Packaging and assembly plants pick light parts from trays and belts with vacuum grippers. The parts lie at uneven heights and angles, some are gently domed, and many carry a film of mineral oil. The plants need a bellows vacuum suction cup that takes up these errors, seals, lifts the part and springs back when vented. It is a wear part, changed on the machine.

The buyer makes moulded rubber goods and has its own presses and toolroom. Its presses do not reliably fill sections under 0.8 mm, except in a short edge, and it has no labour for trimming by hand. Estimated demand is 50,000 a year. Factory cost should be about €1.20 each.

The cup must fit an existing holder. A hollow M6 x 1 plug enters from the work side. Its head, 8.5 mm across and 2.5 mm high, clamps the cup against a flat support plate 15.5 mm across. The clamped thickness is 5 mm before tightening, and this joint must also seal.

| Need | Target or limit |
|---|---|
| Outside diameter, free | 22 mm at most |
| Height below the plate, free | 24 mm at most |
| Mass | 3 g at most |
| Working vacuum | -0.7 bar |
| Holding force at that vacuum | 8.2 N |
| Payload, with a factor of 2 | 0.4 kg |
| Side force, dry smooth work | 6.5 N |
| Height compensation | 7 mm |
| Push needed for that 7 mm | 2.5 N at most |
| Lean of the holder | 15° each way |
| Work surface | flat, or convex from 50 mm radius |
| Ambient temperature | -10 to +70 °C |

## Design

## What the lift asks of the cup

The payload of 0.4 kg with a factor of 2 needs 0.4 × 9.81 × 2 = 7.8 N, so the 8.2 N holding force governs. At -0.7 bar (0.07 N/mm²) that takes 8.2 / 0.07 = 117 mm², a circle 12.2 mm across. In a bellows I count only the circle inside the roots of the folds, which is the cautious choice.

The other cases are:

- a 7 mm stroke for no more than 2.5 N of push
- a 15° lean
- a 6.5 N side pull
- a seal on a dome of 50 mm radius

No motor or spring is needed. Vacuum closes the folds and the wall opens them again.

## How wide, and how many folds

I take folds at a pitch of 3.6 mm, with flanks at 24° and a 0.8 mm wall. At 20 mm outside, the narrowest roots, once rounded, come to 15.0 mm outside and 13.4 mm inside.

The lip is about 1.2 mm thick at its root, so the lowest fold can close by 3.6 - 1.2 - 0.8 = 1.6 mm. Each further fold closes by 3.6 - 2 × 0.8 = 2.0 mm. The conical shoulder above them is 2.8 mm high and gives up to that much by lying flat.

| Option | Result | Verdict |
|---|---|---|
| 18 mm outside, same folds | 11.4 mm inside the roots, 7.2 N | too weak |
| 20 mm outside | 13.4 mm inside the roots, 9.9 N | chosen |
| Two crests | 1.6 + 2.0 + 2.8 = 6.4 mm with the shoulder lying flat | short of 7 mm unless the shoulder turns inside out |
| Three crests | 5.6 mm in the folds, 1.4 mm from the shoulder | chosen |
| Four crests | 21 + 3.6 = 24.6 mm high | over 24 mm |

The cup is therefore 20 mm across and 21 mm high, with crests at 3.6, 7.2 and 10.8 mm above the rim. A 15° lean makes one side of the lip close by 20 × sin 15° = 5.2 mm more than the other, which is within the stroke.

## Wall thickness against push

A flank bends like a conical spring, so its stiffness rises with the cube of its thickness. A 0.6 mm wall would be only 0.42 times as stiff as 0.8 mm and would follow the work better, but the presses do not fill it reliably. I estimate 1.7 N for the full stroke at 0.8 mm. At 1.0 mm that would rise by (1.0 / 0.8)³ to about 3.3 N, over the limit. The wall is 0.8 mm on flanks, upper roots and shoulder, dips to 0.75 mm at the lowest root before it thickens into the lip, and is 1.0 mm at the neck. Behind the crests it is 0.95 to 1.14 mm.

## A lip for flat and domed work

The sealing face is a cone that rises inward at 10°. On flat work the rim lands first. On a 50 mm dome the cone touches where the slopes match, on a ring of 2 × 50 × sin 10° = 17.4 mm. The straight face runs from 16.5 to 20 mm, so this ring lies on it. At 15° the ring would fall outside the cup and only the rim would touch. At 5° it would move inward onto the rounded fold.

The back of the lip is one straight cone of 37°, ending in a 0.25 mm edge. The section is back to 0.8 mm within about 1 mm of the rim, which keeps the thin part short enough to fill. A flatter back of 30° would stretch that thin zone to 1.4 mm.

## Holding on to the plug

The holder fixes this end. A 6 mm bore takes the M6 plug, and a flat ledge 5 mm below the top face carries the plug's head. The collar is 15 mm across, just inside the 15.5 mm plate, and the squeeze between head and plate makes the seal.

The head sits in a 10 mm pocket with 0.75 mm of space all round. The neck around it is 12 mm outside. The head bears on π/4 × (8.5² - 6²) = 28 mm² of ledge, so 8.2 N adds only 0.29 MPa there. With the cup closed by 7 mm, the head still stands 6.5 mm above flat work.

A steel ring bonded into the collar would stiffen the joint. At 1.5 mm thick and as wide as the collar, it would bring the cup to about 3.7 g, over the limit, and add a bonding step to the cost. The collar stays plain rubber.

## Which rubber

| Compound | For | Against |
|---|---|---|
| Natural rubber | springy, cheap | swells in mineral oil |
| Silicone | wide temperature range | costs more, for heat resistance not needed here |
| Nitrile (NBR) | resists oil, covers -10 to +70 °C, moderate price | ages in ozone and sunlight |

I choose nitrile at 50 Shore A. It meets the need for less money than silicone.

## A mould that lets the folds out

The shape has undercuts inside and out. Injection would suit longer runs, but it needs a runner and gate, and cured runners cannot be remelted. For a 2 g piece at 50,000 a year, a weighed blank in a compression mould serves the cost aim better.

| Piece | Count | Material | Process |
|---|---|---|---|
| Suction cup | 1 | NBR, 50 Shore A, black | compression moulding, then cold tumbling to remove flash |

A top plate forms the collar. Two jaws form the neck and outer grooves and open sideways. A one-piece ridged core forms the inside. The jaws and the core's foot seat in one tapered locking ring. This centres them on each other, which matters because an off-centre core makes one side of every flank thinner and softer.

The core's largest ridge is 18.1 mm across and must pass 13.4 mm roots, so the warm cup stretches by 18.1 / 13.4 - 1 = 35 percent as it comes off. Nitrile can take that, which saves a collapsible core. The inner roots are rounded at 1.1 mm or more.

The core and jaws part at the top of the lip's edge, so no seam crosses the sealing face. Tumbling replaces trimming by hand.

## Fitting and changing

There are no bought parts, cables or hoses in the cup. Air runs from the lip through the folds and into the plug.

1. Check the lip and roots for flash and tears.
2. Push the plug through the bore from the lip side until its head lies on the ledge.
3. Lay the support plate on the collar and screw the plug into the holder without twisting the folds.
4. Apply -0.7 bar on a smooth plate and check the seal, even closing and full return.
5. Set the gripper's controller to the acceleration limit in the cup's instructions.

A worn cup comes off the same way in reverse.

## Check against the brief

| Target | Verdict |
|---|---|
| Diameter 22 mm | met, 20 mm |
| Height 24 mm | met, 21 mm |
| Mass 3 g | met, 2.2 g |
| Holder fit | sizes met: 6 mm bore, 5 mm clamped, 10 mm pocket for the 8.5 mm head; seal of the joint to be tested |
| 8.2 N at -0.7 bar | 9.9 N calculated on the free shape; to be tested with the folds closed |
| 0.4 kg, factor 2 | needs 7.8 N; to be tested with the holding force |
| Side force 6.5 N | to be tested; marginal |
| Stroke 7 mm | room for it in folds and shoulder; to be tested |
| Push 2.5 N | 1.7 N estimated; to be tested |
| Lean 15° | needs 5.2 mm of the stroke; to be tested |
| Flat, or 50 mm radius | contact geometry fits both; seal to be tested |
| -10 to +70 °C | within nitrile's range; push and return at -10 °C to be tested, as rubber stiffens in the cold; beyond 2.5 / 1.7 = 1.5 times as stiff, the push is over its limit and a nitrile grade that stays softer in the cold is needed |
| €1.20 | not costed; served by nitrile, one plain moulding, a compression mould and tumbling; the cavities needed for 50,000 a year, the press time and the mould's share per cup have to be worked out before the mould is ordered |

The weak spots are these:

- **Side force.** The closed folds may roll over under the side pull. If the cup gives way or slips below 6.5 N on dry smooth work, the folds or the lip must be reshaped before release. I estimate that 6.5 N needs a friction coefficient of about 0.6 or more, which oily work will not give. An oily part could slide off in a fast sideways move and hit someone, so before release the side pull at which a hanging oily part of 0.4 kg slips must be measured. The cup's instructions then limit the gripper's acceleration to use no more than half of that pull. This lengthens the cycle.
- **Lip thickness.** At 1.2 mm near its root, the lip follows coarse texture poorly.
- **Rim under vacuum.** The seal moves to a ring inside the rim, and the rim may lift slightly, more so on a dome.
- **Mould filling.** The thin edge fills with little margin, so the back of the lip should not be made flatter. The 0.75 mm at the lowest root misses the 0.8 mm that the presses fill reliably, so filling there is to be tested. This root must come up to 0.8 mm before the mould's core is cut. A smaller radius on its inside, about 1.39 mm, would do that, but it also puts more rubber where the lip closes against the lowest fold, and the shape that leaves the lip room to close has still to be worked out. The model still has the 0.75 mm root.

design.py (build123d, millimetres) builds the pieces and their assembly, and ends with product, the parts list, where each made piece names the folder of its shop programs. Its other words: bodies: what moves as one, the first standing still; order: each copy with the way it comes from, and how far; show: about six seconds of the product at work; stands: false if it is held, hung or bolted down; mounted: what a wall, door or bench holds; part_of: the larger machine; limbs: a latch, tab or flap that bends as part of its piece; carries: the load of its use; yearly: how many are made in a year; spec: the ratings, loads, sizes and flows of such a product; tools: tool points with their payload.

FILE: design.py
"""Bellows suction cup, 20 mm, 3.5 convolutions: one moulding of nitrile rubber, 50 Shore A."""

from math import asin, cos, degrees, radians, sin, tan

from build123d import *


MATERIAL = "rubber NBR"
DENSITY = 1.2  # g/cm3

# Collar, neck and shoulder
HEIGHT = 21
COLLAR_D = 15
COLLAR_Z = 16.4
COLLAR_R = 0.3
BORE_D = 6  # for the hollow M6 x 1 plug of a size 4 cup holder, which seals by squeezing the collar against its support plate
NECK_D = 12
NECK_R = 1
SHOULDER_ANGLE = 35

# Folds
CUP_D = 20
FOLDS = 3
FOLD_PITCH = 3.6
CREST_BAND = 1
CREST_R = 0.3
FLANK_ANGLE = 24
ROOT_R = 0.3

# Lip: one straight taper from the lowest root out to a fine edge
LIP_EDGE = 0.25
LIP_ANGLE = 37  # the cone of its back
SEAL_ANGLE = 10  # the sealing face lands with its rim on flat work, and on a ring of 17.4 on a dome of R50
LIP_ROOT_R = 1.45  # rounds the sealing face into the lowest fold

# Inside
WALL = 0.8
GROOVE_R = 0.2  # behind each crest
POCKET_D = 10  # room for a plug's head of 8.5 x 2.5
LEDGE_Z = 16  # the plug's head bears here
POCKET_R = 0.5

# Ratings
GRAMS = 2.2
STROKE = 7  # rated height compensation
TILT = 15  # the holder's lean, each way
VACUUM = -0.7  # bar
HOLDING_FORCE = 8.2  # N at that vacuum
SIDE_FORCE = 6.5  # N
PAYLOAD = 0.4  # kg, half the holding force

CUP_R = CUP_D / 2
CREST_ZS = [(k + 1) * FOLD_PITCH for k in range(FOLDS)]
ROOT_ZS = [z - FOLD_PITCH / 2 for z in CREST_ZS]


def slope(angle):
    return tan(radians(angle))


# Radii at which the flanks meet, before they are rounded
ROOT_APEX = CUP_R - (FOLD_PITCH - CREST_BAND) / 2 / slope(FLANK_ANGLE)
INNER_ROOT_APEX = ROOT_APEX - WALL / sin(radians(FLANK_ANGLE))
GROOVE_APEX = INNER_ROOT_APEX + FOLD_PITCH / 2 / slope(FLANK_ANGLE)


def shoulder_z(radius, depth=0):
    """Height of the shoulder's cone at a radius, or of a cone so deep under it."""
    return CREST_ZS[-1] + CREST_BAND / 2 + (CUP_R - radius) * slope(SHOULDER_ANGLE) - depth / cos(radians(SHOULDER_ANGLE))


NECK_Z = shoulder_z(NECK_D / 2)


def meet(a, angle_a, b, angle_b):
    """Where two cones cross, each given by a (radius, height) point and the angle at which it rises outward."""
    run = (b[1] - a[1] + (a[0] - b[0]) * slope(angle_b)) / (slope(angle_a) - slope(angle_b))
    return a[0] + run, a[1] + run * slope(angle_a)


def corners(sketch, points):
    """The sketch's corners that lie at these (radius, height) points."""
    return [sketch.vertices().sort_by_distance((*point, 0))[0] for point in points]


def make_suction_cup():
    lip_rim, lip_top = (CUP_R, 0), (CUP_R, LIP_EDGE)

    roots = [(ROOT_APEX, z) for z in ROOT_ZS]
    roots[0] = meet(lip_top, -LIP_ANGLE, roots[0], FLANK_ANGLE)
    bands = [[(CUP_R, z - CREST_BAND / 2), (CUP_R, z + CREST_BAND / 2)] for z in CREST_ZS]
    folds = [point for root, band in zip(roots, bands) for point in (root, *band)]
    neck_foot, neck_top = (NECK_D / 2, NECK_Z), (NECK_D / 2, COLLAR_Z)
    collar_foot, collar_top = (COLLAR_D / 2, COLLAR_Z), (COLLAR_D / 2, HEIGHT)

    pocket = [(POCKET_D / 2, shoulder_z(POCKET_D / 2, WALL)), (POCKET_D / 2, LEDGE_Z)]
    inner_roots = [(INNER_ROOT_APEX, z) for z in ROOT_ZS]
    inner_roots[0] = meet(lip_rim, -SEAL_ANGLE, inner_roots[0], FLANK_ANGLE)
    grooves = [(GROOVE_APEX, z) for z in CREST_ZS]
    grooves[-1] = meet(grooves[-1], FLANK_ANGLE, pocket[0], -SHOULDER_ANGLE)
    inner_folds = [point for pair in zip(inner_roots, grooves) for point in pair]

    with BuildPart() as cup:
        # Lip, folds, shoulder, neck and collar
        with BuildSketch(Plane.XZ) as outside:
            Polygon((0, 0), lip_rim, lip_top, *folds, neck_foot, neck_top, collar_foot, collar_top, (0, HEIGHT), align=None)
            fillet(corners(outside, roots), ROOT_R)
            fillet(corners(outside, [point for band in bands for point in band]), CREST_R)
            fillet(corners(outside, [neck_foot]), NECK_R)
            fillet(corners(outside, [neck_top, collar_top]), COLLAR_R)
        revolve(axis=Axis.Z)

        with BuildSketch(Plane.XZ) as chamber:
            Polygon((0, 0), lip_rim, *inner_folds, *pocket, (0, LEDGE_Z), align=None)
            fillet(corners(chamber, inner_roots[:1]), LIP_ROOT_R)
            fillet(corners(chamber, inner_roots[1:]), ROOT_R + WALL)
            fillet(corners(chamber, grooves), GROOVE_R)
            fillet(corners(chamber, pocket), POCKET_R)
        revolve(axis=Axis.Z, mode=Mode.SUBTRACT)

        # Vacuum port
        with Locations((0, 0, HEIGHT)):
            Hole(BORE_D / 2)
    return cup.part


if __name__ == "__main__":
    assembly = Compound(children=[
        Location((0, 0, 0)) * make_suction_cup(),  # Suction cup-1
    ])

# The cup has no drives, cables or boards: vacuum closes the folds and lifts the lip toward the collar, and the rubber opens them again.
# On slanted work one side of the bellows keeps its free length, and the folds close like a fan, each about its own hinge on that side.
CUP = "Suction cup-1"
COLLAR = "Suction cup-collar"
CLOSING = ["Suction cup-upper fold", "Suction cup-middle fold", "Suction cup-lower fold", "Suction cup-lip"]
CLOSING_ZS = [NECK_Z, *reversed(ROOT_ZS), -ROOT_ZS[0]]

# Where each zone bends, as (y, z) in the wall of the rear side: the neck's foot, two crests and the lip
NECK_HINGE_Y = (NECK_D + POCKET_D) / 4
CREST_HINGE_Y = CUP_R - WALL
HINGES = [(NECK_HINGE_Y, NECK_Z), (CREST_HINGE_Y, CREST_ZS[1]), (CREST_HINGE_Y, CREST_ZS[0]), (CREST_HINGE_Y, LIP_EDGE)]
SHUT = degrees(asin(STROKE / (CUP_R + CREST_HINGE_Y)))  # the lip's slant when the front has closed by the whole stroke


def zone(z0, z1, y1=CUP_D):
    """The cup between two heights, from the front back to y1."""
    return [[-CUP_D, -CUP_D, z0], [CUP_D, y1, z1]]


# The rear side stands still, and each zone adds an even quarter of the lip's slant
stroke = [
    {"name": name, "of": CUP, "box": zone(z0, z1, y), "at": [0, y, z], "axis": [-1, 0, 0], "range": [0, SHUT * k / len(CLOSING)]}
    for k, (name, (y, z), z1, z0) in enumerate(zip(CLOSING, HINGES, CLOSING_ZS, CLOSING_ZS[1:]), 1)
]
closed = {limb["name"]: limb["range"][1] for limb in stroke}
tilt = {"name": COLLAR, "of": CUP, "box": zone(NECK_Z, HEIGHT + 1), "at": [0, 0, NECK_Z], "axis": [0, 1, 0], "range": [-TILT, TILT]}

product = {
    "name": "Bellows suction cup, 20 mm, 3.5 convolutions",
    "yearly": 50000,  # an estimate for a wear part in one size and compound
    "part_of": "vacuum gripper",
    "pieces": {"Suction cup": {"folder": "suction_cup", "material": MATERIAL, "finish": "black rubber"}},
    "bodies": {"cup": [CUP]},
    "limbs": [*stroke, tilt],
    "order": [{"put": [CUP]}],
    "stands": False,  # at work it hangs by its collar from the holder's plug; loose, it stands on its lip
    "mounted": [CUP],  # by the collar only
    "tools": [{"on": CUP, "at": [0, 0, 0], "payload_kg": PAYLOAD}],  # the middle of the rim
    "carries": [{"on": [CUP], "newtons": HOLDING_FORCE}],
    "show": [
        {"move": {COLLAR: TILT / 2}, "seconds": 0.6},
        {"move": {COLLAR: -TILT / 2}, "seconds": 0.9},
        {"move": {COLLAR: 0}, "seconds": 0.6},
        {"move": closed, "seconds": 1.5},  # set down on slanted work: the folds take up the height until the whole rim seals
        {"move": closed, "seconds": 1.2},  # vacuum held
        {"move": dict.fromkeys(CLOSING, 0), "seconds": 1.2},  # vented and lifted off: the rubber springs back
    ],
    "spec": {
        "size": [CUP_D, CUP_D, HEIGHT],
        "grams": GRAMS,
        "loads": [{"on": CUP, "newtons": SIDE_FORCE, "way": [1, 0, 0], "at": [-CUP_R, 0, 0]}],
        "flows": [{"of": "air", "bar": VACUUM, "in": [0, 0, ROOT_ZS[0]], "out": [0, 0, HEIGHT - 1], "bore": BORE_D}],
    },
}
